Subject: hand shear for roofing and duct shops

Our customers make flashings and ducts, often in workshops without power for machines. We would like a floor-standing, hand-lever shear for sheet metal from you, 300 a year.

It must cut a full 1,250 mm wide sheet of 1.0 mm mild steel (400 MPa) in one stroke. One person should finish that cut by leaning on the handle, with no more than 700 N. The empty lever should move with less than 50 N and stay where it is left, and it must be possible to lock it. Heavy men will put 800 N on the handle, and someone will rest a foot (400 N) on anything low. Up to 80 kg of sheet may lie on the table.

The shops cut strips 50 to 600 mm wide, and skewed pieces up to 20 degrees. Sheets with folded edges 6 mm thick must pass through. A blank 100 mm wide must not creep during the cut. Edges should be clean enough to seam without filing, and the blades must take regrinding.

The table should stand 650 to 850 mm high. With everything swung and slid out, we have 2.8 x 1.8 m of floor and 2.1 m of headroom. Mass: 600 kg at most. Our fitters carry M12 floor anchors, and the shops have ordinary grease guns for DIN 71412 nipples. Expect dust, metal flakes and no heating.

The works cost should be near 2,500 euros. It will be built by a small machine maker with a jobbing foundry next door. The foundry will not guarantee large solid blocks, and there is no money for press tools.

---

**1. The crossing angle sets the pull**

Steel of 400 MPa shears at about 320 MPa. With crossed blades the force is roughly 0.3 × t² × 320 / tan(crossing angle), so the angle is what I can choose.

A treadle shear with a blade guided at both ends would work, but it needs two guides, a crosshead and a linkage. One arm on one pivot has fewer machined fits, which suits the cost aim.

A straight edge on that arm fails. If it starts at 21 degrees, it closes to about 1.3 degrees at the tip: 96 / tan 1.3° = 4.2 kN, or about 3.1 kN at the grip. I therefore make the upper edge an arc of 5,600 mm radius. The angle starts near 21 degrees, is about 13 after 50 mm of cut, and stays near 6 to 8 over most of the length. At the tip the force is 96 / tan 7.9° = 692 N.

**2. Lever length against wall length**

The grip is loaded 1.82 m from the pivot and the blade's tip is at 1.35 m. The last bite needs 692 × 1.35 / 1.82 = 514 N, plus about 27 N for pivot friction. A lever twice the blade's radius would bring the 514 N down to about 350 N, but the machine would sweep about 3.3 m.

The handle is a 24 mm bar in two lugs. At 800 N, 450 mm beyond the outer lug, its stress is 360,000 Nmm / 1,357 mm³ = 265 MPa. Mild steel S235 would bend, so it is 42CrMo4. Handle and grip are one turned bar. The load stands 75 mm along the grip, so a loose M12 stud between them would see 800 × 75 / 94 mm³ = 640 MPa and could snap under a leaning man. The price is a longer piece to turn.

**3. Keeping the edges together**

The sheet pushes the blades apart with perhaps 30 % of the cutting force: 0.3 × 692 N × 1.35 m = 280 Nm at the pivot. Two flanged bronze bushes on a 40 mm shaft carry this. A disc spring pulls the joint together with about 10 kN, which at the flanges' 30 mm radius resists 300 Nm. That is only 7 % above a guessed thrust, so freedom from end play isn't shown. The thrust has to be measured, and the nose guide (section 11) must take what the joint can't.

The arm is ductile iron with a rib along its back, up to 135 mm behind the cutting plane. The rib lies level at the end of the stroke, 14 mm above the table, so the back gauge passes under it.

Both blades are D2 at 58 HRC. Their screw heads lie 1.8 mm under the faces, which leaves room for regrinding. Shims behind the lower blade set a gap of 0.08 mm, reduced to nothing at the tip because the arm gives there.

**4. An arm that stays put**

A return spring would pull differently through the stroke. A counterweight of about 49 kg across the pivot follows the arm's own weight more closely. I estimate at most 22 Nm out of balance. Friction at the flanges is about 10,000 N × 0.1 × 25 mm × 2 = 50 Nm, so the arm stays where it is left. A 12 mm pin locks it open or shut.

The weight is iron, the cheapest mass here. Its slot widens inside to leave 56 mm walls, since the foundry will not guarantee a solid block.

**5. A clamp hung from one end**

A clamp beam on two posts needs a second support outside the side guide, and a second alignment. Instead, a steel bridge reaches from the pivot housing over the arm's hub and carries a cantilever beam.

An eccentric with 5 mm throw lowers a pressure bar near its mid-length. The bar rocks on the crank pin to bear evenly. The crank passes dead centre by 8 degrees and so stays shut. I estimate 1,300 N on a full sheet. At x = 164 mm from the pivot that gives the beam 1,300 × 467 / 21,350 mm³ = 28 MPa.

**6. Widths and skewed cuts**

- The back gauge is a 45 mm square bar on its corner in a vee, which stops it turning. Its plate stands 45 to 677 mm behind the cut.
- The plate reaches only 94 mm below the table, and 0.5 mm sheet droops that far in strips of about 450 mm. Two bent steel rests behind the table hold it up, which keeps a helper's hands away from the arm. At the near rest the upper blade comes down to 56 mm below the table, so the rests start at 66 mm. The 10 mm between them take the cut strip and the stop buffer's give: even 10 mm at the buffer lowers the edge there by only 10 × 348 / 1,381 = 2.5 mm. Towards the back the rests rise to 14 mm below the table. Between them 0.5 mm sheet sags another 38.5 × 0.79² × (5 × 0.79² − 24 × 0.23²) / (384 × 2.19) = 0.053 m, so it meets the plate about 67 mm down. A hand leaning on a rest's end with 200 N gives 200 × 455 / 467 mm³ = 195 MPa at the screw holes.
- The front fence slides in two slots. One slot turns a corner, so the fence can be set about 24 degrees askew before its near end meets the clamp beam.
- A side guide squares the sheet.

**7. Table and stand**

A slab as deep as the table's 95 mm ribs would weigh 1.52 × 0.632 × 0.095 × 7,200 = 657 kg, over the limit for the whole machine. The table is a casting with a 22 mm top, 16 mm ribs and a 28 mm back wall.

Both legs come from one pattern, so it is paid for by 600 castings a year. Two 22 mm tie rods join them. A 400 N foot at mid-span gives 400 × 1,466 / 4 / 1,045 mm³ = 140 MPa.

The pivot housing sits on the table's back wall and ends 10 mm short of a full sheet. The arm's down stop stands 17 mm beyond the side guide's face. With the sheet rests off, the offcut can therefore drop.

**8. Making 300 a year**

- Table, legs, housing, arm, beam, counterweight: sand cast with 1.2 degrees of draft. Faces to be machined have 3 mm of stock.
- Blades: cut to shape, drilled, hardened, then ground.
- Shaft, eccentric, tie rods, handle, clamp lever: turned.
- Fence, gauge bar, gauge plate: sawn from bar and drilled.
- Bridge and gauge guide: milled from stock, with no pattern to pay for.
- Weight bar, pressure bar, side guide, gauge carrier, shims: profile cut. Gauge cap, stop bracket and sheet rests are also bent, with no press tools.

**9. Bought parts**

Bushes, disc spring, wave washer, screws, nuts, dowels, knobs, rubber strip, buffers, lock pin and a DIN 71412 nipple.

**10. Assembly**

1. Join the legs with the tie rods; bolt on the table.
2. Fit shims and lower blade.
3. Set the housing's top parallel to the table, screw and dowel it; fit the stops.
4. Build the arm with bushes, upper blade and weight bar. Lower it in, push the shaft through from the front, fit spring and nuts.
5. Pin the arm open; fit handle and counterweight.
6. Build the hold-down; hang it from the bridge, set it parallel to the cut and dowel it.
7. Fit side guide, fence, back gauge and sheet rests.
8. Grease, shim the gap, cut a trial sheet.

**11. Check against the brief**

The model below still lacks the nose guide. This holds up its release, because the edge needs it.

| Target | Verdict |
|---|---|
| 1,250 mm width | Met: 10 mm to spare at the housing |
| 1.0 mm steel, 700 N | To be tested: 540 N calculated, but the 0.3 factor is uncertain; above about 0.39 the handle must be longer or the tip cross more steeply |
| Empty lever under 50 N, stays put | To be tested: (50 + 22) / 1.82 = 40 N |
| Lockable | Met, open and shut |
| 800 N on handle | To be tested: 265 MPa in the handle, but the arm is not worked out; its weakest section must be, before release |
| 400 N foot | Met: 140 MPa in the rod, where S235 yields at 235 |
| 80 kg on table | Met: about 5 MPa if the back wall carries it alone; even the weakest grey iron breaks only at 100 |
| Strips 50–600 mm | Met down to 0.5 mm sheet: 45–677 mm of travel; a 600 mm strip droops about 70 mm in 1 mm sheet, and about 67 mm in 0.5 mm sheet on the rests, where the plate reaches 94 mm down |
| Skew 20° | Met: about 24°, one way; turn the sheet over for the other hand |
| 6 mm folds | Met: 8.3 mm at the jaw's root |
| 100 mm blank must not creep | To be tested: perhaps 200 N of clamp force at the side guide |
| Clean edge | Missed on the last third of a full cut; the nose guide is still to be worked out |
| Regrinding | Met: heads 1.8 mm under the faces |
| Table height | Met: 760 mm |
| Floor and headroom | Met: 2.46 × 1.54 m, 1.85 m high |
| 600 kg | Met: 524 kg |
| M12 anchors, grease gun | Met: four 14 mm holes, standard nipple |
| Dust, flakes, no heating | Not shown: the pivot is greased and the gauge's vee opens downward, but nothing wipes the gauge bar, and blades and table top are bare; wipers and rust protection have to be settled |
| 2,500 euros | Not costed, and still to be; served by the single pivot, shared leg pattern, iron weight and pieces from stock |

The clean edge is the main compromise. I estimate that the tip opens about 0.5 mm in 1 mm steel. Shimming and drawing the handle toward the table reduce the burr; a stiffer arm would add mass. The arm's nose must therefore run against a guide, fixed to the table beyond the sheet's end, through the last third of the cut. Its stiffness under 0.3 × 692 = 208 N has to be worked out, and it is one more part to set and to wear.

The sheet rests must come off for narrow strips, at two screws each, and while they are on, wide strips don't drop clear. The fence comes off when the back gauge is used.

design.py (build123d, millimetres) builds the pieces and their assembly, and ends with product, the parts list, where each made piece names the folder of its shop programs. Its other words: bodies: what moves as one, the first standing still; joins: how the copies of a body hold; joints: a tree, each at 0 in the pose drawn; holds_by: the pair that keeps a setting, or hand, or load; flexible: thin and springy; stops: copies that meet at the end of a range; loops: pins that close a linkage; order: each copy with the way it comes from, and how far; show: about six seconds of the product at work; along: threaded on before the wire is fixed; carries: the load of its use; yearly: how many are made in a year; spec: the ratings, loads, sizes and flows of such a product; tolerances: datums, sizes and fits that matter, by piece. Part 1 of 2:

FILE: design.py
"""Manual lever shear for sheet metal, 1250 x 1 mm. The blades meet in the plane y = 0."""
import math

from build123d import *


DRAFT = 1.2  # on all castings
STOCK = 3  # on cast faces that are machined

# Table: origin at the near end of the cutting line
TABLE_L, TABLE_H, TABLE_DEEP = 1520, 760, 180
FRONT, BACK = -640, -8
LIP, END_WALL = 50, 18
TOP_T, BACK_WALL, BACK_DEEP = 22, 28, 115
RIB_X, RIB_T, RIB_DEEP = (180, 560, 1200), 16, 95
FLANGE_W, FLANGE_T = 83, 22
SLOT_X, SLOT_Y, SLOT_W, SLOT_TURN = (297, 1100), (-115, -475), 9, 205  # for the square necks of DIN 603 M8 bolts
SLOT_MITRE = 8  # leads the neck round the slot's turn

# Stand
LEG_X, LEG_Y, LEG_H = 3, -190, TABLE_H - TABLE_DEEP
LEG_TOP, LEG_ANKLE, LEG_TOE, ARCH, ARCH_H = 181, 290, 340, 205, 98  # half widths, and the arch's height
WINDOW = ((172, 185), (110, 497))
LEG_WEB, LEG_RIM, FOOT_W, FOOT_T = 26, 16, 62, 17
ANCHOR = (317, 32)  # 14 mm holes for M12 floor anchors
LEG_BOLT = (120, 54)
ROD_D, ROD_Y, ROD_Z, ROD_END, SPOT = 22, 211, 138, 43, 2
ROD_L = TABLE_L - 2 * (LEG_X + LEG_WEB - SPOT)

# Pivot: origin of housing, shaft, arm, upper blade, weight bar, bridge and hold-down
PIVOT_X, PIVOT_UP = 152, 47
SHAFT_D, SHAFT_PLAY = 40, 0.04  # ISO 286 H7/f7
COLLAR_D, COLLAR_T, NOSE_D, NOSE_AF, NOSE_Y = 62, 10, 52, 36, -58
BUSH_D, BUSH_L, BUSH_FLANGE, BUSH_RIM = 50, 25, 5, 60  # ISO 2795 flanged bushes, 0.05 tight in H7
HOUSING_FACE, HOUSING_BACK = 58, 90
HOUSING_END = 83  # 10 short of a full sheet, so that it passes and its offcut drops
BOSS_BACK, BOSS_W, BOSS_FOOT = 127.5, 96, -100  # the boss runs down as a buttress against the blades' side thrust
HOUSING_PARTING = HOUSING_FACE - STOCK
SHELF, FACED_FROM = -58.7, -42
HOUSING_SCREWS, HOUSING_SEAT = [(x, z) for x in (-92, 52) for z in (-135, -178)], 30
HOUSING_DOWELS, DOWEL_DEEP = [(-108, -156.5), (68, -156.5)], 24  # ISO 8734 12 m6
NIPPLE_Y, NIPPLE_Z, GREASE_WAY = 108, 47, (29, 5, 2)  # DIN 71412 nipple, M8 x 1; the groove's start, width and depth
DISC_SEAT, DISC_RECESS, DISC_H = 125, 80.5, 3.6  # DIN 2093 B 80 disc spring, centred by its rim and pressed from 5.3 to 10 kN
SHAFT_STEP, SHAFT_END, CENTRE_HOLE = BOSS_BACK, 166, 3
LOCK_PIN, PIN_PARKED, PIN_PAD = (65, -6), (65, -88), 94.8  # a 12 mm pin locks the arm open or shut, and is kept in the lower hole
BRIDGE_X, BRIDGE_Z, BRIDGE_T = (-41, 69), 81, 20
BRIDGE_BOLTS = [(-16, 74), (44, 74), (14, -39.5)]
BRIDGE_STEP, BRIDGE_DOWELS = 2, [(14, 74), (-12, -39.5), (56, -39.5)]  # a shoulder and ISO 8734 10 m6 dowels keep the hold-down parallel to the cut
HOUSING_TOP = BRIDGE_Z + BRIDGE_STEP
DOWEL_HOLE, DOWEL_TIGHT = 18, 0.03  # the hole that keeps a dowel is reamed under size

# Blades: the upper edge is an arc that crosses the lower at 6 to 8 degrees, and more steeply near the pivot
BLADE_T, BLADE_GAP, BLADE_PITCH = 11.2, 0.08, 200  # the gap is drawn even, but is shimmed down to nothing at the tip
EDGE_R, EDGE_CENTRE, EDGE_FROM, EDGE_TO = 5600, (-303, 5515), 3.8, 17.1
BLADE_W, BLADE_HOLE_UP, LAST_HOLE = 78, 31, 16.4
BACK_BEVEL, EDGE_ANGLE, EDGE_LAND, BACK_OFF, LOWER_ANGLE = (18, 7), 80, 1.5, 60, 85
LOWER_X, LOWER_W = (230, 1505), 49.2
LOWER_HOLES = [(262 + BLADE_PITCH * i, -30) for i in range(7)]
SHIM_L, SHIM_W, SHIM_T, SHIM_SLOT = 90, 48, 1, 12  # a pack at each screw of the lower blade sets the gap
SHIM_HOOK = (0, SHIM_W - 5, 5)  # a hook draws the pack out once the screws are slack
LOWER_SEAT_Y = -BLADE_T - SHIM_T
BLADE_SINK = 26  # the ISO 10642 M10 heads lie 1.8 under the faces, which are reground and made up with shims
BLADE_SUNK = (BLADE_SINK - 22.4) / 2

# Arm
ARM_FACE, ARM_MID, ARM_BACK, ARM_UP = 8, 21, 36, 14
ARM_TOP_R, ARM_TOP_CENTRE, ARM_TIP, NOSE_X, ARM_NECK = 4350, (25, 4404), 17.7, 1318, (100, 36)
ARM_RIM, CROSS_RIB = 8, 22
RIB_OVER, ARM_RIB_T = 14, 13  # the arm's rib ends its stroke level, this far over the table, so that the back gauge passes under it
ARM_RIB = [(100, 50), (175, 135), (450, 135), (750, 112), (1000, 78), (1260, ARM_BACK - 2)]  # its depth along the arm
HUB_R, HUB_FACE, HUB_BACK = 55, BUSH_FLANGE, HOUSING_FACE - BUSH_FLANGE
HUB_BOSS = [(-36, -36, 25), (10, -52, 30), (165, -46, 12), (165, 40, 12), (ARM_NECK[0], 32, 60), (0, 50, 30), (-36, 36, 25)]  # joins hub and rib
TAIL_SOLE = -18
TAIL = [(0, 54), (-89, 56, 4), (-123, 3, 4), (-97, TAIL_SOLE, 8), (0, TAIL_SOLE)]
TAIL_SCREWS, TAIL_DOWELS, TAIL_STEP = [(-80, 33), (-60, 1)], [(-102, 14), (-51, 41)], -37.5  # ISO 8734 10 m6 dowels carry the weight's moment
SINK_D = 27.5  # ISO 10642 M12 heads lie just under the face
SUNK = (SINK_D - 26.9) / 2
HANDLE_D, HANDLE_L, HANDLE_AT, HANDLE_SLOPE = 24, 718, (1002, 255), 3.9
LUGS, LUG_D, LUG_L = (16, 329), 42, 28
DIMPLE_D, DIMPLE_DEEP = 6, 2  # for the cone points of the handle's screws
GRIP_L = 146
GRIP = [(0, 12), (4, 12), (16, 8.6), (26, 8.8), (75, 11), (141.5, 5)]
SWING = (-9.2, 24)

# Counterweight
BAR_W, BAR_T, BAR_RISE, BAR_FALL, BAR_REACH, KNEE = 58, 20, 40, 10, 303, (-199, 117)
BAR_Y = HUB_BACK - BAR_T
WEIGHT_L, WEIGHT_T, WEIGHT_H, WEIGHT_SLOT = 162, 194, (328, 154), (24, 62)
WEIGHT_WALL = 56
WEIGHT_SCREWS = (28, 132)  # one bolt pins the bar through a hole, one clamps it

# Hold-down
BEAM_FRONT, BEAM_BACK, PAD_FACE, BEAM_SOLE, FORK_END = -57, -22, -64, -38.5, 41
ECCENTRIC = (631, 23)
KNOB_D, KNOB_L, LEVER_Y, LEVER_SEAT, LEVER_R, BALL_D, LEVER_ANGLE = 38, 35, -84, 16, 89, 18, 153
JOURNAL_D, LINER_D, LINER_L, CRANK_D, THROW, WAVE_H = 25, 28, 40, 14, 5, 1.2  # the journal runs in an ISO 3547 wrapped bush
CRANK_AT, PAST_CENTRE = 225, 8  # the crank goes past dead centre at both ends
CLAMP_SWING = (CRANK_AT - 270 - PAST_CENTRE, CRANK_AT - 90 + PAST_CENTRE)
PRESSER_X, PRESSER_H, PRESSER_T, PRESSER_Y = (38, 1329), 53, 12, BEAM_BACK + 0.1
STRIP_T, CAMBER = 5, 0.8  # the sole is rubber, and hollow along its length, so that its ends grip first
KEEPERS, KEEPER_SEAT = [(208, -23), (830, -23)], 3.6  # ISO 7379 8 x 16 shoulder screws guide the bar and keep it from the blade
CRANK_Z = THROW * math.sin(math.radians(CRANK_AT))
CLAMP_LIFT = (-THROW - CRANK_Z, THROW - CRANK_Z)
SOLE = STRIP_T - PIVOT_UP  # the rubber just touches the table; the crank's last 1.5 mm spring bar and beam to 550 N, a sheet to more

# Gauges
FENCE_X, FENCE_Y, FENCE_W, FENCE_T = (85, 1210), -215, 30, 15
RULE_W, RULE_T, RULE_Y, RULE_SCREWS, RULE_SCREW_X = 25, 10, (FRONT, -13), (-60, -325, -590), 16
RULE_TICKS = [(-y, 4 if y % 10 else 6 if y % 50 else 8.5) for y in range(20, 636, 5)]
GAUGE_X, GAUGE_Z, GAUGE_SQ, GAUGE_R, GAUGE_Y = 870, 575, 45, 5, (-665, 215)
GAUGE_TICKS, TICK_W, TICK_DEEP = range(-655, -60, 10), 1.5, 0.5
GUIDE_W, GUIDE_H, GUIDE_Y, GUIDE_PLAY, CAP_T = 140, 65, (-195, -20), 0.05, 6
GUIDE_BOLTS = [(x, y) for x in (-55, 55) for y in (-167, -48)]
GUIDE_VEE, VEE_RELIEF = (GAUGE_SQ / 2 + GUIDE_PLAY) * math.sqrt(2), 10
CAP_VEE = (GAUGE_SQ / 2 + 0.4) * math.sqrt(2)
LOCK_Y, END_SCREW_Z = sum(GUIDE_Y) / 2, -16
GIB_Y = (GUIDE_Y[0] + 18, GUIDE_Y[1] - 18)  # two screws set the bar against one flank of the vee; the knob presses it on the other
GAUGE_IN = 162
GAUGE_STOP_Y = GUIDE_Y[1] + 6.5 + GAUGE_IN
PLATE_L, PLATE_H, PLATE_T, PLATE_UP = 700, 100, 8, 6  # deep enough to meet a sheet that droops
PLATE_Z = TABLE_H + PLATE_UP - PLATE_H / 2 - GAUGE_Z
CARRIER_T, CARRIER_SCREWS, PLATE_SCREWS = 12, [(0, -12), (0, 12)], [(-55, PLATE_Z), (55, PLATE_Z)]
REST_X, REST_W, REST_T, REST_BEND = (475, 1265), 50, 10, 10  # two rests hold up thin sheet; the gauge plate passes between them
REST_TOP, REST_FOOT, REST_L, REST_RISE = -66, -113, 460, 6.5  # they start 10 below the upper blade's reach at the near rest, and rise behind it
REST_SCREWS = [(-13, -94), (13, -94)]

# Stops: the tail lands on a bumper, the arm's nose on a buffer beyond the blades' end; both give a little under load
BUMPER_X, BUMPER_D, BUMPER_H, BUMPER_STUD = -76, 40, 15, 20
BUFFER_SLOPE, BUFFER_Y, BUFFER_D, BUFFER_H = 17.4, 28, 40, 30
BRACKET_W, BRACKET_T, BRACKET_BEND, BRACKET_REACH = 46, 8, 10, 50
BRACKET_SCREWS, BRACKET_SINK = [(-115, -62), (-50, -62)], 18.5

LOW, HIGH = (Align.CENTER, Align.CENTER, Align.MIN), (Align.CENTER, Align.CENTER, Align.MAX)
PITCH = {6: 1, 8: 1.25, 10: 1.5, 12: 1.75, 16: 2}


def polar(centre, radius, angle):
    return centre[0] + radius * math.cos(math.radians(angle)), centre[1] + radius * math.sin(math.radians(angle))


def on_blade(up, angle):
    """The point that lies so far above the upper blade's edge, where the edge has that slope."""
    return polar(EDGE_CENTRE, EDGE_R - up, angle - 90)


def arm_top(x):
    return x, ARM_TOP_CENTRE[1] - math.sqrt(ARM_TOP_R**2 - (x - ARM_TOP_CENTRE[0]) ** 2)


def side(y):
    """The plane at y, drawn on in x and z; it faces the front."""
    return Plane.XZ.offset(-y)


def facing(at, way):
    return Location(Plane(origin=at, z_dir=way))


def rounded(corners):
    """A face through corners (u, v) or (u, v, radius)."""
    with BuildSketch() as sketch:
        with BuildLine():
            Polyline([c[:2] for c in corners], close=True)
        make_face()
        for c in corners:
            if len(c) > 2:
                fillet(sketch.vertices().sort_by_distance((*c[:2], 0))[0], c[2])
    face = sketch.face()
    return face if face.normal_at().Z > 0 else -face


def mirrored(half):
    return half + [(-c[0], *c[1:]) for c in reversed(half)]


def drafted(plane, face, depth, radius=0):
    """A boss or pocket that narrows away from the plane, with its far edges rounded."""
    with BuildPart() as part:
        extrude(plane * face, abs(depth), dir=plane.z_dir * math.copysign(1, depth), taper=DRAFT)
        if radius:
            fillet(part.faces().sort_by(Axis(plane.origin, plane.z_dir * depth))[-1].edges(), radius)
    return part.part


def block(x, y, z):
    return Solid.make_box(x[1] - x[0], y[1] - y[0], z[1] - z[0], Plane((x[0], y[0], z[0])))


def turned(profile):
    """A solid of revolution about z through (radius, z)."""
    with BuildPart() as part:
        with BuildSketch(Plane.XZ):
            add(rounded([(0, profile[0][1]), *profile, (0, profile[-1][1])]))
        revolve()
    return part.part


def with_stud(outline, stud):
    """A handle turned about x: its outline, and the (radius, x) of its plain or threaded end."""
    with BuildPart() as part:
        with BuildSketch():
            with BuildLine():
                add(outline)
                ends = outline.vertices().sort_by(Axis.X)
                Polyline(tuple(ends[-1]), (stud[0][1], 0), *[(x, r) for r, x in stud], tuple(ends[0]))
            make_face()
        revolve(axis=Axis.X)
    return part.part


def slotted(a, b, width):
    """A round-ended slot from centre a to centre b."""
    with BuildSketch() as sketch:
        SlotCenterPoint((Vector(a) + Vector(b)) / 2, b, width)
    return sketch.face()


def tapped(d, depth, drilled=None, pitch=None):
    """A tapped hole down from z = 0, with the tap drill's hole and point under it."""
    core, drilled = round(d - (pitch or PITCH[d]), 1) / 2, drilled or depth + 4
    with BuildPart() as hole:
        with BuildSketch(Plane.XZ):
            add(rounded([(0, 1), (d / 2, 1), (d / 2, -depth), (core, -depth), (core, -drilled), (0, -drilled - 0.6 * core)]))
        revolve()
    return hole.part


def dowel_hole():
    """Reamed for one half of a 10 x 30 dowel, down from z = 0."""
    return Solid.make_cylinder((10 - DOWEL_TIGHT) / 2, DOWEL_HOLE, Plane.XY.offset(-DOWEL_HOLE))


# The innermost screw stands at half a pitch, where the raised arm lifts it clear of the hold-down
BLADE_HOLES = [on_blade(BLADE_HOLE_UP, LAST_HOLE - i * math.degrees(BLADE_PITCH / EDGE_R)) for i in (0, 1, 2, 3, 4, 5, 5.5)]
LOCK_HOLES = [Vector(LOCK_PIN[0], HUB_BACK, LOCK_PIN[1]).rotate(Axis.Y, end) for end in SWING]
BLADE_SEAT_Y = BLADE_GAP + BLADE_T
HANDLE_WAY = Vector(1, 0, 0).rotate(Axis.Y, -HANDLE_SLOPE)
HANDLE_START = Vector(HANDLE_AT[0], ARM_MID, HANDLE_AT[1])
LUG_AT = [HANDLE_START + HANDLE_WAY * s for s in LUGS]
BAR_END = polar(KNEE, BAR_REACH, 180 + BAR_FALL)
LEG_BOLTS = [(x, LEG_Y + y) for x in (LEG_X + LEG_BOLT[1], TABLE_L - LEG_X - LEG_BOLT[1]) for y in (-LEG_BOLT[0], LEG_BOLT[0])]
PAD_Z = GAUGE_Z + GUIDE_H - TABLE_H
BUMPER_AT = Vector(BUMPER_X, ARM_MID, TAIL_SOLE - BUMPER_H).rotate(Axis.Y, -SWING[1])
BUMPER_WAY = Vector(0, 0, 1).rotate(Axis.X, DRAFT).rotate(Axis.Y, -SWING[1])
NOSE = on_blade(ARM_UP, BUFFER_SLOPE)
BRACKET_AT = Pos(PIVOT_X, 0, PIVOT_UP) * Location(side(0)) * Rot(0, 0, SWING[0]) * Pos(*NOSE) * Rot(0, 0, BUFFER_SLOPE) * Pos(0, -BUFFER_H)
SLOTS = [((x, SLOT_Y[0]), (x, SLOT_Y[1])) for x in SLOT_X]
SLOTS += [((SLOT_X[1], SLOT_Y[1] + lead), (SLOT_X[1] - run, SLOT_Y[1])) for lead, run in ((0, SLOT_TURN), (SLOT_MITRE, SLOT_MITRE))]


def table_casting():
    near, far, back = END_WALL + 3, TABLE_L - END_WALL - 3, BACK - BACK_WALL
    under, lip = Plane.XY.offset(-TABLE_DEEP - STOCK), FRONT + END_WALL
    bay = lambda a, b: rounded([(a, lip, 12), (b, lip, 12), (b, back, 12), (a, back, 12)])
    with BuildPart() as casting:
        add(drafted(Plane.XY.offset(STOCK), rounded([(0, FRONT, 6), (TABLE_L, FRONT, 6), (TABLE_L, BACK + 7), (0, BACK + 7)]), -TABLE_DEEP - 2 * STOCK))
        # bays between the ribs
        starts, ends = [near, *(x + RIB_T / 2 for x in RIB_X)], [*(x - RIB_T / 2 for x in RIB_X), far]
        for a, b in zip(starts, ends):
            add(drafted(under, bay(a, b), TABLE_DEEP + STOCK - TOP_T, 8), mode=Mode.SUBTRACT)
        with BuildSketch(Plane.YZ):
            add(rounded([(lip, -LIP), (back, -RIB_DEEP), (back, -200), (lip, -200)]))
        below_ribs = extrude(amount=TABLE_L, mode=Mode.PRIVATE)
        add(below_ribs & drafted(under, bay(near, far), TABLE_DEEP), mode=Mode.SUBTRACT)
        # lip and tapered ends
        with BuildSketch(Plane.YZ):
            add(rounded([(FRONT, -LIP), (FRONT + 8, -LIP), (LEG_Y - LEG_TOP, -TABLE_DEEP), (LEG_Y - LEG_TOP, -200), (FRONT, -200)]))
        extrude(amount=TABLE_L, mode=Mode.SUBTRACT)
        with BuildSketch(Plane.YZ.offset(near + 12)):
            add(rounded([(FRONT, -LIP), (lip + 20, -LIP), (lip + 20, -200), (FRONT, -200)]))
        extrude(amount=far - near - 24, mode=Mode.SUBTRACT)
        # the back wall is shallower between the legs
        with BuildSketch(side(0)):
            add(rounded([(285, -TABLE_DEEP - STOCK), (445, -BACK_DEEP, 100), (1250, -BACK_DEEP, 100), (1410, -TABLE_DEEP - STOCK)]))
        extrude(amount=60, mode=Mode.SUBTRACT)
        for a, b in ((near - 6, FLANGE_W), (TABLE_L - FLANGE_W, far + 6)):
            flange = rounded([(a, LEG_Y - LEG_TOP), (b, LEG_Y - LEG_TOP), (b, back + 6), (a, back + 6)])
            add(drafted(Plane.XY.offset(FLANGE_T - TABLE_DEEP), flange, -FLANGE_T - STOCK))
        # two ribs carry the gauge guide
        with BuildSketch(Plane.YZ):
            add(rounded([(BACK - 8, 0), (BACK - 8, PAD_Z - STOCK), (GUIDE_Y[0] - 10, PAD_Z - STOCK), (-440, -TOP_T), (-440, 0)]))
        slope = extrude(amount=TABLE_L, mode=Mode.PRIVATE)
        for x in (GAUGE_X + GUIDE_BOLTS[0][0], GAUGE_X - GUIDE_BOLTS[0][0]):
            rib = rounded(mirrored([(25, -10), (25, -TOP_T), (15, -TOP_T, 8), (12, -TABLE_DEEP)]))
            add(slope & extrude(side(0) * Pos(x, 0) * rib, -FRONT, dir=(0, -1, 0), mode=Mode.PRIVATE))
    return casting.part


def make_table():
    with BuildPart() as table:
        add(table_casting())
        add(block((-5, TABLE_L + 5), (FRONT - 5, BACK), (-TABLE_DEEP, 0)), mode=Mode.INTERSECT)
        add(block((GAUGE_X - 90, GAUGE_X + 90), (-260, 0), (-200, PAD_Z)), mode=Mode.SUBTRACT)
        add(block((LOWER_X[0] - 20, TABLE_L + 5), (LOWER_SEAT_Y, 0), (-LOWER_W, 5)), mode=Mode.SUBTRACT)
        with BuildSketch():
            add([slotted(a, b, SLOT_W) for a, b in SLOTS])
        extrude(amount=-TOP_T - 1, mode=Mode.SUBTRACT)
        for d, depth, way, places in TABLE_TAPS:
            with Locations([facing(p, way) for p in places]):
                add(tapped(d, depth), mode=Mode.SUBTRACT)
        with Locations([facing(p, (0, -1, 0)) for p in TABLE_DOWELS]):
            Cylinder((12 - DOWEL_TIGHT) / 2, BACK_WALL + 8, align=LOW, mode=Mode.SUBTRACT)
    return table.part


TABLE_DOWELS = [(PIVOT_X + x, BACK, PIVOT_UP + z) for x, z in HOUSING_DOWELS]
TABLE_TAPS = [
    (10, 33, (0, 1, 0), [(x, LOWER_SEAT_Y, z) for x, z in LOWER_HOLES]),
    (16, 36, (0, 1, 0), [(PIVOT_X + x, BACK, PIVOT_UP + z) for x, z in HOUSING_SCREWS]),
    (10, 33, (0, 1, 0), [(x + dx, BACK, z) for x in REST_X for dx, z in REST_SCREWS]),
    (8, 34, (0, 1, 0), [(BRACKET_AT * Pos(*at, BRACKET_T)).position for at in BRACKET_SCREWS]),
    (12, 26, (0, 0, -1), [(x, y, -TABLE_DEEP) for x, y in LEG_BOLTS]),
    (12, 24, (0, 0, -1), [(GAUGE_X + x, y, PAD_Z) for x, y in GUIDE_BOLTS]),
    (6, 13, (0, 0, 1), [(TABLE_L - RULE_W + RULE_SCREW_X, y, 0) for y in RULE_SCREWS]),
]


def leg_casting():
    """Lies on its outer face: x across, y up, z towards the other leg."""
    deep, top = FLANGE_W - LEG_X, LEG_H - FLANGE_T - STOCK
    shoulder = LEG_TOP + (LEG_ANKLE - LEG_TOP) * (LEG_H - top) / (LEG_H - FOOT_T)
    outline = mirrored([(LEG_TOE, -STOCK), (LEG_TOE, FOOT_T, 3), (LEG_ANKLE, FOOT_T, 5), (LEG_TOP, LEG_H + STOCK)])
    hollow = mirrored([(LEG_ANKLE - LEG_RIM, FOOT_T + 1, 10), (shoulder - LEG_RIM, top + 1.5, 10)])
    window = mirrored([(*corner, 40) for corner in WINDOW])
    arch = mirrored([(ARCH, -20), (ARCH, ARCH_H, 50)])
    with BuildPart() as casting:
        add(drafted(Plane.XY, rounded(outline), deep))
        add(drafted(Plane.XY.offset(deep), rounded(hollow), LEG_WEB - deep, 6), mode=Mode.SUBTRACT)
        for opening in (window, arch):
            extrude(rounded(opening), deep, taper=-DRAFT, mode=Mode.SUBTRACT)
        split(bisect_by=Plane((0, 0, FOOT_W), z_dir=(0, FOOT_W - deep, LEG_H)), keep=Keep.BOTTOM)
    return casting.part


LEG_SEATS = [[(x - 26, LEG_H - 60, 10), (x + 26, LEG_H - 60, 10), (x + 26, LEG_H - FLANGE_T, 10), (x - 26, LEG_H - FLANGE_T, 10)] for x in (-LEG_BOLT[0], LEG_BOLT[0])]


def make_leg():
    with BuildPart() as leg:
        add(leg_casting())
        add(block((-400, 400), (0, LEG_H), (0, 100)), mode=Mode.INTERSECT)
        for seat in LEG_SEATS:  # flat seats for the bolts' washers
            extrude(Plane.XY.offset(LEG_WEB + 10) * rounded(seat), 60, mode=Mode.SUBTRACT)
        for way in (-1, 1):
            with Locations((way * ROD_Y, ROD_Z, 0)):
                Cylinder(17 / 2, 2 * LEG_WEB, mode=Mode.SUBTRACT)
                Cylinder(32 / 2, 2 * SPOT, mode=Mode.SUBTRACT)
                with Locations((0, 0, LEG_WEB)):
                    Cylinder(26 / 2, 2 * SPOT, mode=Mode.SUBTRACT)
            with Locations((way * LEG_BOLT[0], LEG_H, LEG_BOLT[1]), (way * ANCHOR[0], 0, ANCHOR[1])):
                Cylinder(14 / 2, 60, rotation=(90, 0, 0), mode=Mode.SUBTRACT)
    return leg.part


ROD_PROFILE = [(7, -ROD_END), (8, 1 - ROD_END), (8, 0), (ROD_D / 2, 0)]
ROD_PROFILE += [(r, ROD_L - z) for r, z in reversed(ROD_PROFILE)]


def make_tie_rod():
    return turned(ROD_PROFILE)  # M16 at both ends


def housing_casting():
    parting, top = side(HOUSING_PARTING), HOUSING_TOP + STOCK
    seat = polar((BUMPER_AT.X, BUMPER_AT.Z), (HOUSING_PARTING - ARM_MID) * math.tan(math.radians(DRAFT)), 90 + SWING[1])
    ramp = [(*polar(seat, s, SWING[1]), 3) for s in (24, -26)]  # for the bumper
    foot = [(-124, -200, 6), (HOUSING_END, -200, 6), (HOUSING_END, -105, 6), (10, -105, 10), *ramp, (-90, SHELF, 6), (-124, SHELF, 6)]
    upright = [(-132, -112, 6), (HOUSING_END, -112, 6), (HOUSING_END, 8, 20), (BRIDGE_X[1], 28, 20), (BRIDGE_X[1], top), (BRIDGE_X[0], top), (BRIDGE_X[0], 12, 20), (-132, -57, 6)]
    with BuildPart() as casting:
        add(drafted(parting, rounded(foot), HOUSING_PARTING - BACK + STOCK))
        add(drafted(parting, rounded(upright), HOUSING_PARTING - HOUSING_BACK, 3))
        boss = mirrored([(BOSS_W / 2, BOSS_FOOT, 15), (BOSS_W / 2, BOSS_W / 2, 41)])
        add(drafted(parting, rounded(boss), HOUSING_PARTING - BOSS_BACK - STOCK))
        add(drafted(side(HOUSING_BACK), Pos(*PIN_PARKED) * Face(Wire.make_circle(12)), HOUSING_BACK - PIN_PAD))
    return casting.part


def make_housing():
    with BuildPart() as housing:
        add(housing_casting())
        add(block((-150, 150), (BACK, BOSS_BACK), (-250, HOUSING_TOP)), mode=Mode.INTERSECT)
        add(block((-150, 150), (0, HOUSING_FACE), (FACED_FROM, 100)), mode=Mode.SUBTRACT)
        Cylinder(SHAFT_D / 2, 300, rotation=(90, 0, 0), mode=Mode.SUBTRACT)
        with Locations([facing((x, HOUSING_PARTING, z), (0, 1, 0)) for x, z in HOUSING_SCREWS]):
            CounterBoreHole(17.5 / 2, 25 / 2, HOUSING_PARTING - HOUSING_SEAT)
        with Locations(facing((0, DISC_SEAT, 0), (0, 1, 0))):
            Cylinder(DISC_RECESS / 2, 10, align=LOW, mode=Mode.SUBTRACT)
        for d, places in ((12, HOUSING_DOWELS), (12.2, (LOCK_PIN, PIN_PARKED))):
            with Locations([(x, 0, z) for x, z in places]):
                Cylinder(d / 2, 300, rotation=(90, 0, 0), mode=Mode.SUBTRACT)
        with Locations([(x, y, HOUSING_TOP) for x, y in BRIDGE_BOLTS[:2]]):
            add(tapped(16, 32, 37), mode=Mode.SUBTRACT)
        with Locations((*BRIDGE_DOWELS[0], HOUSING_TOP)):
            add(dowel_hole(), mode=Mode.SUBTRACT)
        with Locations((0, NIPPLE_Y, NIPPLE_Z)):
            add(tapped(8, 10, 30, 1), mode=Mode.SUBTRACT)
        with Locations(facing(BUMPER_AT, BUMPER_WAY)):
            add(tapped(8, BUMPER_STUD + 3), mode=Mode.SUBTRACT)
    return housing.part


SHAFT_R = (SHAFT_D - SHAFT_PLAY) / 2
SHAFT_PROFILE = [(NOSE_D / 2 - 1.5, NOSE_Y), (NOSE_D / 2, NOSE_Y + 1.5), (NOSE_D / 2, -COLLAR_T), (COLLAR_D / 2 - 1, -COLLAR_T), (COLLAR_D / 2, 1 - COLLAR_T), (COLLAR_D / 2, 0),
                 (SHAFT_R, 0), (SHAFT_R, SHAFT_STEP - 1), (SHAFT_R - 1, SHAFT_STEP), (13.8, SHAFT_STEP), (13.8, SHAFT_STEP + 4), (15, SHAFT_STEP + 4), (15, SHAFT_END - 1.5), (13.5, SHAFT_END)]
FLAT_TO, FLAT = BEAM_BACK + 3, (NOSE_AF - 0.4) / 2  # the fork only keeps the shaft from turning


def make_pivot_shaft():
    """Along z, with the flats towards y; its end is M30 x 1.5."""
    with BuildPart() as shaft:
        add(turned(SHAFT_PROFILE))
        with Locations((0, 0, SHAFT_END)):
            Cone(0, CENTRE_HOLE * math.tan(math.radians(30)), CENTRE_HOLE, align=HIGH, mode=Mode.SUBTRACT)
        for y in ((-40, -FLAT), (FLAT, 40)):
            add(block((-40, 40), y, (NOSE_Y, FLAT_TO)), mode=Mode.SUBTRACT)
        start, r, deep = GREASE_WAY[0], GREASE_WAY[1] / 2, GREASE_WAY[2]
        with Locations((0, deep - r - SHAFT_R, 0)):  # leads grease to the room between the bushes
            add(turned([(r, start - r, r - 0.01), (r, NIPPLE_Y + r, r - 0.01)]), mode=Mode.SUBTRACT)
    return shaft.part


def arm_casting():
    parting, tip, root = side(ARM_MID), on_blade(ARM_UP, ARM_TIP), on_blade(ARM_UP, EDGE_FROM - 0.3)
    with BuildSketch() as hub:
        Circle(HUB_R)
        add(rounded(TAIL))
    with BuildSketch() as beam:
        with BuildLine():
            RadiusArc(root, tip, ARM_UP - EDGE_R)
            RadiusArc(tip, arm_top(NOSE_X), -68)
            RadiusArc(arm_top(NOSE_X), arm_top(160), ARM_TOP_R)
            FilletPolyline(arm_top(160), ARM_NECK, (0, HUB_R - 1), radius=60)  # clears the bridge
            Polyline((0, HUB_R - 1), (0, 1 - HUB_R), root)
        make_face()
    with BuildPart() as casting:
        for face, front in ((hub.face(), HUB_FACE - STOCK), (beam.face(), ARM_FACE)):
            add(drafted(parting, face, ARM_MID - front))
            add(drafted(parting, face, ARM_MID - ARM_BACK))
        add(drafted(side(ARM_BACK), rounded(HUB_BOSS), ARM_BACK - HUB_BACK - STOCK))
        # pockets in the back leave a rib behind each blade screw
        low = lambda x: (x, EDGE_CENTRE[1] - math.sqrt((EDGE_R - ARM_UP - ARM_RIM) ** 2 - (x - EDGE_CENTRE[0]) ** 2), 10)
        high = lambda x: (x, arm_top(x)[1] - ARM_RIM, 10)
        stations, half = [x for x, _ in BLADE_HOLES[:-1]], CROSS_RIB / 2
        pockets = [[low(b + half), low(a - half), high(a - half), high(b + half)] for a, b in zip(stations, stations[1:])]
        pockets += [[low(stations[0] + half), low(tip[0] - 14), high(NOSE_X + 12), high(stations[0] + half)]]
        for corners in pockets:
            add(drafted(side(ARM_BACK), rounded(corners), ARM_BACK - ARM_MID, 5), mode=Mode.SUBTRACT)
        # a rib along the back holds the tip to 0.26 mm of give per 100 N of side thrust
        band = Rot(0, 0, -SWING[0]) * Pos(0, RIB_OVER - PIVOT_UP) * rounded([(0, 0), (1300, 0), (1300, ARM_RIB_T), (0, ARM_RIB_T)])
        plan = rounded([(ARM_RIB[0][0], ARM_FACE), *ARM_RIB, (ARM_RIB[-1][0], ARM_FACE)])
        add(drafted(side(ARM_MID - 2), band, -120) & extrude(plan, 300, both=True, mode=Mode.PRIVATE))
        for at in LUG_AT:
            foot = arm_top(at.X)[1] - 8
            post = rounded([(at.X - 12, at.Z), (at.X - 13, foot - 4), (at.X + 13, foot + 2), (at.X + 12, at.Z)])
            add(drafted(parting, post, 12))
            add(drafted(parting, post, -12))
            with Locations(facing(at, HANDLE_WAY)):
                add(turned([(1, -LUG_L / 2 - 1.5), (LUG_D / 2, -LUG_L / 2, 2), (LUG_D / 2, LUG_L / 2, 2), (1, LUG_L / 2 + 1.5)]))
    return casting.part


def blade_seat():
    """The step that the upper blade lies in: corners with their radii."""
    up, a, b = BLADE_W + 0.3, EDGE_FROM - 0.01, EDGE_TO + 0.01
    reach = (EDGE_R - up) / math.cos(math.radians((b - a) / 2 - 0.13))
    middle = (*on_blade(EDGE_R - reach, (a + b) / 2), EDGE_R - up)
    return [on_blade(-20, a), (*on_blade(up, a), 10), middle, (*on_blade(up, b), 10), on_blade(-20, b), on_blade(-60, (a + b) / 2)]


def make_arm():
    with BuildPart() as arm:
        add(arm_casting())
        add(block((-150, 80), (-10, HUB_FACE), (-80, 80)), mode=Mode.SUBTRACT)
        add(block((-60, ARM_RIB[0][0] - 2), (HUB_BACK, 70), (-70, 70)), mode=Mode.SUBTRACT)
        add(block((-150, TAIL_STEP), (BAR_Y, 70), (-80, 80)), mode=Mode.SUBTRACT)
        extrude(side(BLADE_SEAT_Y) * rounded(blade_seat()), 20, mode=Mode.SUBTRACT)
        with Locations([(x, 0, z) for x, z in BLADE_HOLES]):
            Cylinder(10 / 2, 120, rotation=(90, 0, 0), mode=Mode.SUBTRACT)
        Cylinder(BUSH_D / 2, 120, rotation=(90, 0, 0), mode=Mode.SUBTRACT)
        with Locations([facing((x, BAR_Y, z), (0, 1, 0)) for x, z in TAIL_SCREWS]):
            add(tapped(12, 18.5, 21.5), mode=Mode.SUBTRACT)
        with Locations([facing((x, BAR_Y, z), (0, 1, 0)) for x, z in TAIL_DOWELS]):
            add(dowel_hole(), mode=Mode.SUBTRACT)
        with Locations([facing(at, (0, 1, 0)) for at in LOCK_HOLES]):
            add(turned([(0.1, -21.7), (12.5 / 2, -18), (12.5 / 2, 1)]), mode=Mode.SUBTRACT)
        for at in LUG_AT:
            with Locations(facing(at, HANDLE_WAY)):
                Cylinder((HANDLE_D + 0.2) / 2, LUG_L + 8, mode=Mode.SUBTRACT)
            with Locations(facing(at, (0, -1, 0))):
                Cylinder(8 / 2, LUG_D, align=LOW, mode=Mode.SUBTRACT)
    return arm.part


def blade_outline(stock=0):
    with BuildSketch() as sketch:
        with BuildLine():
            RadiusArc(on_blade(-stock, EDGE_FROM), on_blade(-stock, EDGE_TO), -EDGE_R - stock)
            Line(on_blade(-stock, EDGE_TO), on_blade(BLADE_W, EDGE_TO))
            RadiusArc(on_blade(BLADE_W, EDGE_TO), on_blade(BLADE_W, EDGE_FROM), EDGE_R - BLADE_W)
            Line(on_blade(BLADE_W, EDGE_FROM), on_blade(-stock, EDGE_FROM))
        make_face()
        fillet(sketch.vertices().sort_by_distance((*EDGE_CENTRE, 0))[:2], 10)
    return sketch.face()


LAND_UP = EDGE_LAND / math.tan(math.radians(EDGE_ANGLE))


def make_upper_blade():
    """Lies flat, with the face that passes the lower blade on top."""
    heel = LAND_UP + (BLADE_T - EDGE_LAND) / math.tan(math.radians(BACK_OFF))
    section = [(0, BLADE_T), (LAND_UP, BLADE_T - EDGE_LAND), (heel, 0), (BLADE_W + 2, 0), (BLADE_W + 2, BLADE_T - BACK_BEVEL[1] * (1 + 2 / BACK_BEVEL[0])), (BLADE_W - BACK_BEVEL[0], BLADE_T)]
    with BuildPart() as blade:
        extrude(blade_outline(1), BLADE_T, dir=(0, 0, 1))
        with BuildSketch(Plane.YZ.offset(EDGE_CENTRE[0])):
            add(rounded([(EDGE_CENTRE[1] - EDGE_R + up, z) for up, z in section]))
        revolve(axis=Axis((*EDGE_CENTRE, 0), (0, 0, 1)), revolution_arc=20, mode=Mode.INTERSECT)
        with Locations([(x, y, BLADE_T) for x, y in BLADE_HOLES]):
            CounterSinkHole(11 / 2, BLADE_SINK / 2, counter_sink_angle=90)
    return blade.part


def make_lower_blade():
    drop = BLADE_T / math.tan(math.radians(LOWER_ANGLE))
    with BuildPart() as blade:
        with BuildSketch(Plane.YZ.offset(LOWER_X[0])):
            add(rounded([(0, 0), (-BLADE_T, -drop), (-BLADE_T, -LOWER_W), (0, -LOWER_W)]))
        extrude(amount=LOWER_X[1] - LOWER_X[0])
        with Locations([facing((x, 0, z), (0, 1, 0)) for x, z in LOWER_HOLES]):
            CounterSinkHole(11 / 2, BLADE_SINK / 2, counter_sink_angle=90)
    return blade.part


def make_blade_shim():
    top = LOWER_W + LOWER_HOLES[0][1] + SHIM_SLOT / 2
    with BuildPart() as shim:
        extrude(rounded(mirrored([(SHIM_SLOT / 2, top, 6), (SHIM_SLOT / 2, 0), (SHIM_L / 2, 0), (SHIM_L / 2, SHIM_W)])), SHIM_T)
        with Locations(SHIM_HOOK[:2]):
            Hole(SHIM_HOOK[2] / 2)
    return shim.part


def make_handle():
    """Along z, turned in one piece with its grip."""
    bar = Pos(0, 0, HANDLE_L) * Rot(0, -90, 0) * with_stud(grip_outline(), [(HANDLE_D / 2, -HANDLE_L)])
    with BuildPart() as handle:
        add(bar)
        with Locations([facing((HANDLE_D / 2, 0, z), (1, 0, 0)) for z in LUGS]):
            CounterSinkHole(DIMPLE_D / 2 - DIMPLE_DEEP, DIMPLE_D / 2, DIMPLE_DEEP + 1, 90)
    return handle.part


def grip_outline():
    """From the bar to the tip, as (x, radius)."""
    with BuildLine() as line:
        Line(*GRIP[:2])
        ThreePointArc(*GRIP[1:4])
        swell = ThreePointArc(*GRIP[3:])
        TangentArc(GRIP[-1], (GRIP_L, 0), tangent=swell % 1)
    return line.line


def weight_bar_outline():
    half, mitre = BAR_W / 2, BAR_W / 2 / math.cos(math.radians((BAR_RISE + BAR_FALL) / 2))
    outer, inner = (polar(KNEE, way * mitre, 90 - (BAR_RISE - BAR_FALL) / 2) for way in (1, -1))
    end, sole, top, slope = TAIL_STEP - 1.5, TAIL_SOLE, TAIL[0][1], math.tan(math.radians(BAR_RISE))
    root = [(inner[0] + (inner[1] - sole) / slope, sole, 10), (end, sole, 3), (end, top, 3), (outer[0] + (outer[1] - top) / slope, top, 15)]
    return rounded([*root, (*outer, 75), polar(BAR_END, half, 90 + BAR_FALL), polar(BAR_END, -half, 90 + BAR_FALL), (*inner, 15)])


BAR_LOCK = polar(polar(BAR_END, WEIGHT_SCREWS[0] - 2, BAR_FALL), (BAR_W - WEIGHT_SLOT[1]) / 2, 90 + BAR_FALL)


def make_weight_bar():
    """Lies flat, with its front on top."""
    with BuildPart() as bar:
        extrude(weight_bar_outline(), BAR_T)
        with Locations([facing((x, y, 0), (0, 0, -1)) for x, y in TAIL_SCREWS]):
            CounterSinkHole(13 / 2, SINK_D / 2, counter_sink_angle=90)
        with Locations(TAIL_DOWELS):
            Hole(10 / 2)
        with Locations(BAR_LOCK):
            Hole(14 / 2)
    return bar.part


WEIGHT_SIDE = [WEIGHT_T / 2 - s * math.tan(math.radians(DRAFT)) for s in (0, *WEIGHT_SCREWS, WEIGHT_L)]
WEIGHT_WAY, WEIGHT_TAP = Vector(1, 0, 0).rotate(Axis.Y, -DRAFT), 26  # the bolts stand square to the drafted back
WEIGHT_TAPER, EYE_Z = (WEIGHT_H[0] - WEIGHT_H[1]) / 2 / WEIGHT_L, 120  # M10 for a lifting eye, over the centre of mass
WEIGHT_EYE = ((0, WEIGHT_H[0] / 2 - EYE_Z * WEIGHT_TAPER, EYE_Z), Vector(0, 1, WEIGHT_TAPER).normalized())


def weight_block():
    """Stands on its large end; the bar runs along z."""
    with BuildPart() as body:
        for z, high, half in ((0, WEIGHT_H[0], WEIGHT_SIDE[0]), (WEIGHT_L, WEIGHT_H[1], WEIGHT_SIDE[-1])):
            with BuildSketch(Plane.XY.offset(z)):
                Rectangle(2 * half, high)
        loft()
    return body.part


def weight_casting():
    with BuildPart() as casting:
        add(weight_block())
        fillet(casting.edges().group_by(Axis.Z)[1] + casting.edges().group_by(Axis.Z)[2], 4)
    return casting.part


def weight_hollow():
    # the slot widens inside, so that no wall is too thick to freeze sound
    with BuildPart() as hollow:
        add(weight_block())
        offset(amount=-WEIGHT_WALL, kind=Kind.INTERSECTION)
        fillet(hollow.edges(), 10)
    return hollow.part


def make_counterweight():
    with BuildPart() as weight:
        add(weight_casting())
        Box(*WEIGHT_SLOT, 3 * WEIGHT_L, mode=Mode.SUBTRACT)
        add(weight_hollow(), mode=Mode.SUBTRACT)
        with Locations([facing((0, 0, z), WEIGHT_WAY) for z in WEIGHT_SCREWS]):
            Cylinder(12 / 2, WEIGHT_T, align=LOW, mode=Mode.SUBTRACT)
            with Locations((0, 0, WEIGHT_SLOT[0] / 2 + WEIGHT_TAP)):
                add(turned([(0.1, -4.2), (14 / 2, 0), (14 / 2, WEIGHT_T)]), mode=Mode.SUBTRACT)
        with Locations(facing(*WEIGHT_EYE)):
            add(tapped(10, 20), mode=Mode.SUBTRACT)
    return weight.part


def make_bridge():
    with BuildPart() as bridge:
        add(block(BRIDGE_X, (BEAM_FRONT, HOUSING_BACK), (0, BRIDGE_T)))
        with Locations(BRIDGE_BOLTS):
            Hole(17.5 / 2)
        with Locations(BRIDGE_DOWELS):
            Hole(10 / 2)
        add(block(BRIDGE_X, (HOUSING_FACE, HOUSING_BACK), (0, BRIDGE_STEP)), mode=Mode.SUBTRACT)
    return bridge.part


BEAM_START, KEEPER_TAP, KEEPER_DRILLED = -28, 14, (36, 18)  # the first hole comes out at the front
FORK = [(-60, -NOSE_AF / 2), (FORK_END + NOSE_AF / 2, -NOSE_AF / 2, 17.5), (FORK_END + NOSE_AF / 2, NOSE_AF / 2, 17.5), (-60, NOSE_AF / 2)]


def beam_casting():
    parting, top, x = side(BEAM_BACK + STOCK), BRIDGE_Z + STOCK, ECCENTRIC[0]
    outline = [(BEAM_START, BEAM_SOLE), (874, BEAM_SOLE, 5), (840, 19, 8), (x + 90, 32, 8), (x + 83, 49, 8), (x - 64, 49, 8), (x - 77, 31, 8), (300, 20, 500), (164, 22, 30), (97, top), (BEAM_START, top)]
    pad = [(x - 86, BEAM_SOLE + 2, 5), (x + 86, BEAM_SOLE + 2, 5), (x + 46, 47, 8), (x - 46, 47, 8)]
    with BuildPart() as casting:
        add(drafted(parting, rounded(outline), BEAM_BACK + STOCK - BEAM_FRONT))
        add(drafted(side(BEAM_FRONT), rounded(pad), BEAM_FRONT - PAD_FACE + STOCK))
        with BuildSketch(Plane.XY.offset(-50)):
            add(rounded([(BEAM_START, BEAM_FRONT + 8), (BEAM_START, BEAM_FRONT), (BEAM_START + 8, BEAM_FRONT)]))
        extrude(amount=150, mode=Mode.SUBTRACT)
    return casting.part


def make_beam():
    with BuildPart() as beam:
        add(beam_casting())
        add(block((-50, 900), (PAD_FACE, BEAM_BACK), (-50, BRIDGE_Z)), mode=Mode.INTERSECT)
        extrude(side(0) * rounded(FORK), 80, mode=Mode.SUBTRACT)
        for (x, z), drilled in zip(KEEPERS, KEEPER_DRILLED):
            with Locations(facing((x, BEAM_BACK - KEEPER_SEAT, z), (0, 1, 0))):
                Cylinder(10 / 2, KEEPER_SEAT, align=LOW, mode=Mode.SUBTRACT)
                add(tapped(6, KEEPER_TAP, drilled), mode=Mode.SUBTRACT)
        with Locations(facing((ECCENTRIC[0], 0, ECCENTRIC[1]), (0, 1, 0))):
            Hole(LINER_D / 2)
        with Locations((*BRIDGE_BOLTS[2], BRIDGE_Z)):
            add(tapped(16, 30, 35), mode=Mode.SUBTRACT)
        with Locations([(x, y, BRIDGE_Z) for x, y in BRIDGE_DOWELS[1:]]):
            add(dowel_hole(), mode=Mode.SUBTRACT)
    return beam.part


def strip_outline():
    a, b = PRESSER_X
    with BuildSketch() as band:
        with BuildLine():
            for z in (SOLE - STRIP_T, SOLE):
                SagittaArc((a, z), (b, z), CAMBER)
            for x in (a, b):
                Line((x, SOLE - STRIP_T), (x, SOLE))
        make_face()
    return band.face()


def presser_outline(stock=0):
    (a, b), x, top, lug = PRESSER_X, ECCENTRIC[0], PRESSER_H - PIVOT_UP, ECCENTRIC[1] + 17
    return rounded([(a, SOLE - stock), (b, SOLE - stock), (b, top - 22, 5), (b - 22, top, 5), (x + 85, top, 8), (x + 72, lug, 8), (x - 40, lug, 8), (x - 60, top, 8), (a, top, 5)])


# Slots (from, to, width): the crank's slot ends just past dead centre, so that the lever stays open or shut
CRANK_END = THROW * math.sin(math.radians(PAST_CENTRE))
PRESSER_SLOTS = [((ECCENTRIC[0] - THROW - 1, ECCENTRIC[1] + CRANK_Z), (ECCENTRIC[0] + CRANK_END, ECCENTRIC[1] + CRANK_Z), CRANK_D)]
PRESSER_SLOTS += [((x, z - CLAMP_LIFT[1] - 0.5), (x, z - CLAMP_LIFT[0] + 1), 8.3) for x, z in KEEPERS]


def make_pressure_bar():
    """Lies flat, with its front on top."""
    with BuildPart() as bar:
        with BuildSketch():
            add(presser_outline())
            add([strip_outline(), *(slotted(*each) for each in PRESSER_SLOTS)], mode=Mode.SUBTRACT)
        extrude(amount=PRESSER_T)
    return bar.part


KNOB_FACE = PAD_FACE - WAVE_H
JOURNAL_L, CRANK_END_Z = BEAM_BACK - 1 - KNOB_FACE, PRESSER_Y + PRESSER_T + 0.05 - KNOB_FACE
JOURNAL_R, CRANK_R = (JOURNAL_D - 0.06) / 2, (CRANK_D - 0.08) / 2
ECCENTRIC_PROFILE = [(KNOB_D / 2 - 2, -KNOB_L), (KNOB_D / 2, 2 - KNOB_L), (KNOB_D / 2, 0), (JOURNAL_R, 0), (JOURNAL_R, JOURNAL_L - 0.5), (JOURNAL_R - 0.5, JOURNAL_L)]
CRANK = polar((0, 0), THROW, LEVER_ANGLE - CRANK_AT)


def make_eccentric():
    """Along z, with the lever's hole towards x."""
    with BuildPart() as eccentric:
        add(turned(ECCENTRIC_PROFILE))
        with Locations((*CRANK, CRANK_END_Z)):
            Cylinder(CRANK_R, CRANK_END_Z - JOURNAL_L, align=HIGH)
            add(tapped(6, 13), mode=Mode.SUBTRACT)
        with Locations(facing((LEVER_SEAT, 0, LEVER_Y - KNOB_FACE), (1, 0, 0))):
            Cylinder(19 / 2, 5, align=LOW, mode=Mode.SUBTRACT)
            add(tapped(10, 17), mode=Mode.SUBTRACT)
    return eccentric.part


BALL_Z, LEVER_STUD = LEVER_R - LEVER_SEAT, 14
LEVER_STUD_PROFILE = [(3.8, -LEVER_STUD), (5, 1.2 - LEVER_STUD), (5, -3), (3.9, -3), (3.9, 0)]


def lever_outline():
    """From the shoulder to the top of the ball, as (x, radius)."""
    r, ball = BALL_D / 2, polar((BALL_Z, 0), BALL_D / 2, 125)
    with BuildLine() as line:
        Polyline((0, r), (14, r), (BALL_Z - 13, 6))
        RadiusArc((BALL_Z - 13, 6), ball, -14)
        ThreePointArc(ball, (BALL_Z, r), (BALL_Z + r, 0))
    return line.line


def make_clamp_lever():
    """Along x, with an M10 stud."""
    return with_stud(lever_outline(), LEVER_STUD_PROFILE)


def make_fence():
    with BuildPart() as fence:
        add(block(FENCE_X, (-FENCE_W / 2, FENCE_W / 2), (0, FENCE_T)))
        with Locations([(x, 0) for x in SLOT_X]):
            Hole(9 / 2)
    return fence.part


def make_side_guide():
    """The ticks give the distance from the cut."""
    with BuildPart() as guide:
        add(block((0, RULE_W), RULE_Y, (0, RULE_T)))
        with Locations([(RULE_SCREW_X, y, RULE_T) for y in RULE_SCREWS]):
            CounterSinkHole(6.6 / 2, 13.8 / 2, counter_sink_angle=90)
        add([block((0, length), (y - 0.15, y + 0.15), (RULE_T - 0.3, RULE_T)) for y, length in RULE_TICKS], mode=Mode.SUBTRACT)
    return guide.part


def make_gauge_guide():
    with BuildPart() as guide:
        add(block((-GUIDE_W / 2, GUIDE_W / 2), GUIDE_Y, (0, GUIDE_H)))
        with BuildSketch(side(0)):
            add(rounded(mirrored([(GUIDE_VEE, 0), (VEE_RELIEF / 2, GUIDE_VEE - VEE_RELIEF / 2), (VEE_RELIEF / 2, GUIDE_VEE + 1)])))
        extrude(amount=-GUIDE_Y[0], mode=Mode.SUBTRACT)
        with Locations(GUIDE_BOLTS):
            Hole(13.5 / 2)
    return guide.part


FLANK, GIB_FLANK = Vector(1, 0, -1).normalized(), Vector(-1, 0, -1).normalized()
CAP_TAPS = [(6, LOCK_Y, FLANK), *((8, y, GIB_FLANK) for y in GIB_Y)]


def make_gauge_cap():
    shift = CAP_T * math.tan(math.radians(22.5))
    top = [(GUIDE_W / 2, 0), (CAP_VEE, 0, 2 * CAP_T), (0, -CAP_VEE, CAP_T), (-CAP_VEE, 0, 2 * CAP_T), (-GUIDE_W / 2, 0)]
    under = [(-GUIDE_W / 2, -CAP_T), (-CAP_VEE - shift, -CAP_T, CAP_T), (0, -CAP_VEE - CAP_T * math.sqrt(2), 2 * CAP_T), (CAP_VEE + shift, -CAP_T, CAP_T), (GUIDE_W / 2, -CAP_T)]
    with BuildPart() as cap:
        extrude(side(GUIDE_Y[1]) * rounded(top + under), GUIDE_Y[1] - GUIDE_Y[0])
        with Locations(GUIDE_BOLTS):
            Hole(13.5 / 2)
        for d, y, way in CAP_TAPS:
            with Locations(facing((0, y, 0), way)):
                Cylinder(d / 2, 40, align=LOW, mode=Mode.SUBTRACT)
    return cap.part


GAUGE_CORNER = GAUGE_SQ / math.sqrt(2) - GAUGE_R * (math.sqrt(2) - 1)
UPPER_FLANK = Vector(1, 0, 1).normalized()
GAUGE_TAPS = [(8, 17, (0, GAUGE_Y[0], END_SCREW_Z), (0, -1, 0)), (8, 15, UPPER_FLANK * GAUGE_SQ / 2 + Vector(0, GAUGE_STOP_Y, 0), UPPER_FLANK)]
GAUGE_TAPS += [(10, 17, (x, GAUGE_Y[1], z), (0, 1, 0)) for x, z in CARRIER_SCREWS]


def make_gauge_bar():
    """Lies on its corner, with the ticks on top."""
    with BuildPart() as bar:
        with BuildSketch(side(GAUGE_Y[1])):
            RectangleRounded(GAUGE_SQ, GAUGE_SQ, GAUGE_R, rotation=45)
        extrude(amount=GAUGE_Y[1] - GAUGE_Y[0])
        add([block((-9, 9), (y - TICK_W / 2, y + TICK_W / 2), (GAUGE_CORNER - TICK_DEEP, 40)) for y in GAUGE_TICKS], mode=Mode.SUBTRACT)
        for d, depth, at, way in GAUGE_TAPS:
            with Locations(facing(at, way)):
                add(tapped(d, depth), mode=Mode.SUBTRACT)
    return bar.part


def make_gauge_carrier():
    # lies flat
    half = GAUGE_SQ / math.sqrt(2)
    edge = [(half, 0, 5), (half, 60, 60), (75, PLATE_Z - 25, 10), (75, PLATE_Z + 22, 5)]
    with BuildPart() as carrier:
        with BuildSketch():
            add(rounded([(0, -half, 5), *mirrored(edge)]))
            with Locations(CARRIER_SCREWS):
                Circle(11 / 2, mode=Mode.SUBTRACT)
            with Locations(PLATE_SCREWS):
                Circle(9 / 2, mode=Mode.SUBTRACT)
        extrude(amount=CARRIER_T)
    return carrier.part


def make_gauge_plate():
    # the sheet's edge meets its front
    with BuildPart() as plate:
        Box(PLATE_L, PLATE_T, PLATE_H)
        with Locations([facing((x, 0, 0), (0, 1, 0)) for x, _ in PLATE_SCREWS]):
            Hole(8 / 2)
    return plate.part


def make_sheet_rest():
    """Its short leg is screwed to the table's back wall; the sheet slides on the long one."""
    corner, half = (BACK, REST_TOP), (90 + REST_RISE) / 2
    end = polar(corner, REST_L, REST_RISE)
    inner = polar(corner, REST_T / math.sin(math.radians(half)), REST_RISE - half)
    section = [(*corner, REST_BEND + REST_T), end, polar(end, REST_T, REST_RISE - 90), (*inner, REST_BEND), (BACK + REST_T, REST_FOOT), (BACK, REST_FOOT)]
    with BuildPart() as rest:
        with BuildSketch(Plane.YZ.offset(-REST_W / 2)):
            add(rounded(section))
        extrude(amount=REST_W)
        fillet(rest.faces().sort_by(Axis.Y)[-1].edges().sort_by(SortBy.LENGTH)[:2], 15)
        with Locations([facing((x, BACK + REST_T, z), (0, 1, 0)) for x, z in REST_SCREWS]):
            Hole(11 / 2)
    return rest.part


BRACKET_ROOT = -BRACKET_BEND - BRACKET_T


def bracket_web(top):
    (x, y), half = BRACKET_SCREWS[0], BRACKET_W / 2
    return rounded([(x - 20, y - 24, 8), (-half, y - 24, 20), (half, -45, 20), (half, top), (-half, top), (-half, y + 24, 10), (x - 20, y + 24, 8)])

def make_stop_bracket():
    """Lies flat, with its flange down; its screws are sunk, so that offcuts slide past."""
    section = [(BRACKET_ROOT - 5, BRACKET_T), (0, BRACKET_T, -BRACKET_ROOT), (0, -BRACKET_REACH), (-BRACKET_T, -BRACKET_REACH), (-BRACKET_T, 0, BRACKET_BEND), (BRACKET_ROOT - 5, 0)]
    with BuildPart() as bracket:
        extrude(bracket_web(BRACKET_ROOT), BRACKET_T)
        with BuildSketch(Plane.YZ):
            add(rounded(section))
        extrude(amount=BRACKET_W / 2, both=True)
        with Locations(facing((0, 0, -BUFFER_Y), (0, 1, 0))):
            Hole(8 / 2)
        with Locations([facing((x, y, 0), (0, 0, -1)) for x, y in BRACKET_SCREWS]):
            CounterSinkHole(9 / 2, BRACKET_SINK / 2, counter_sink_angle=90)
    return bracket.part


# Bought parts
def hexagon(af, high):
    corner, edge = af / math.sqrt(3), af * 0.062
    with BuildPart() as part:
        with BuildSketch():
            RegularPolygon(af / 2, 6, major_radius=False)
        extrude(amount=high)
        add(turned([(af / 2 - 0.01, 0), (corner + 0.01, edge), (corner + 0.01, high - edge), (af / 2 - 0.01, high)]), mode=Mode.INTERSECT)
    return part.part


def shank(d, length):
    return [(d / 2 - 0.6, -length), (d / 2, 0.6 - length)]
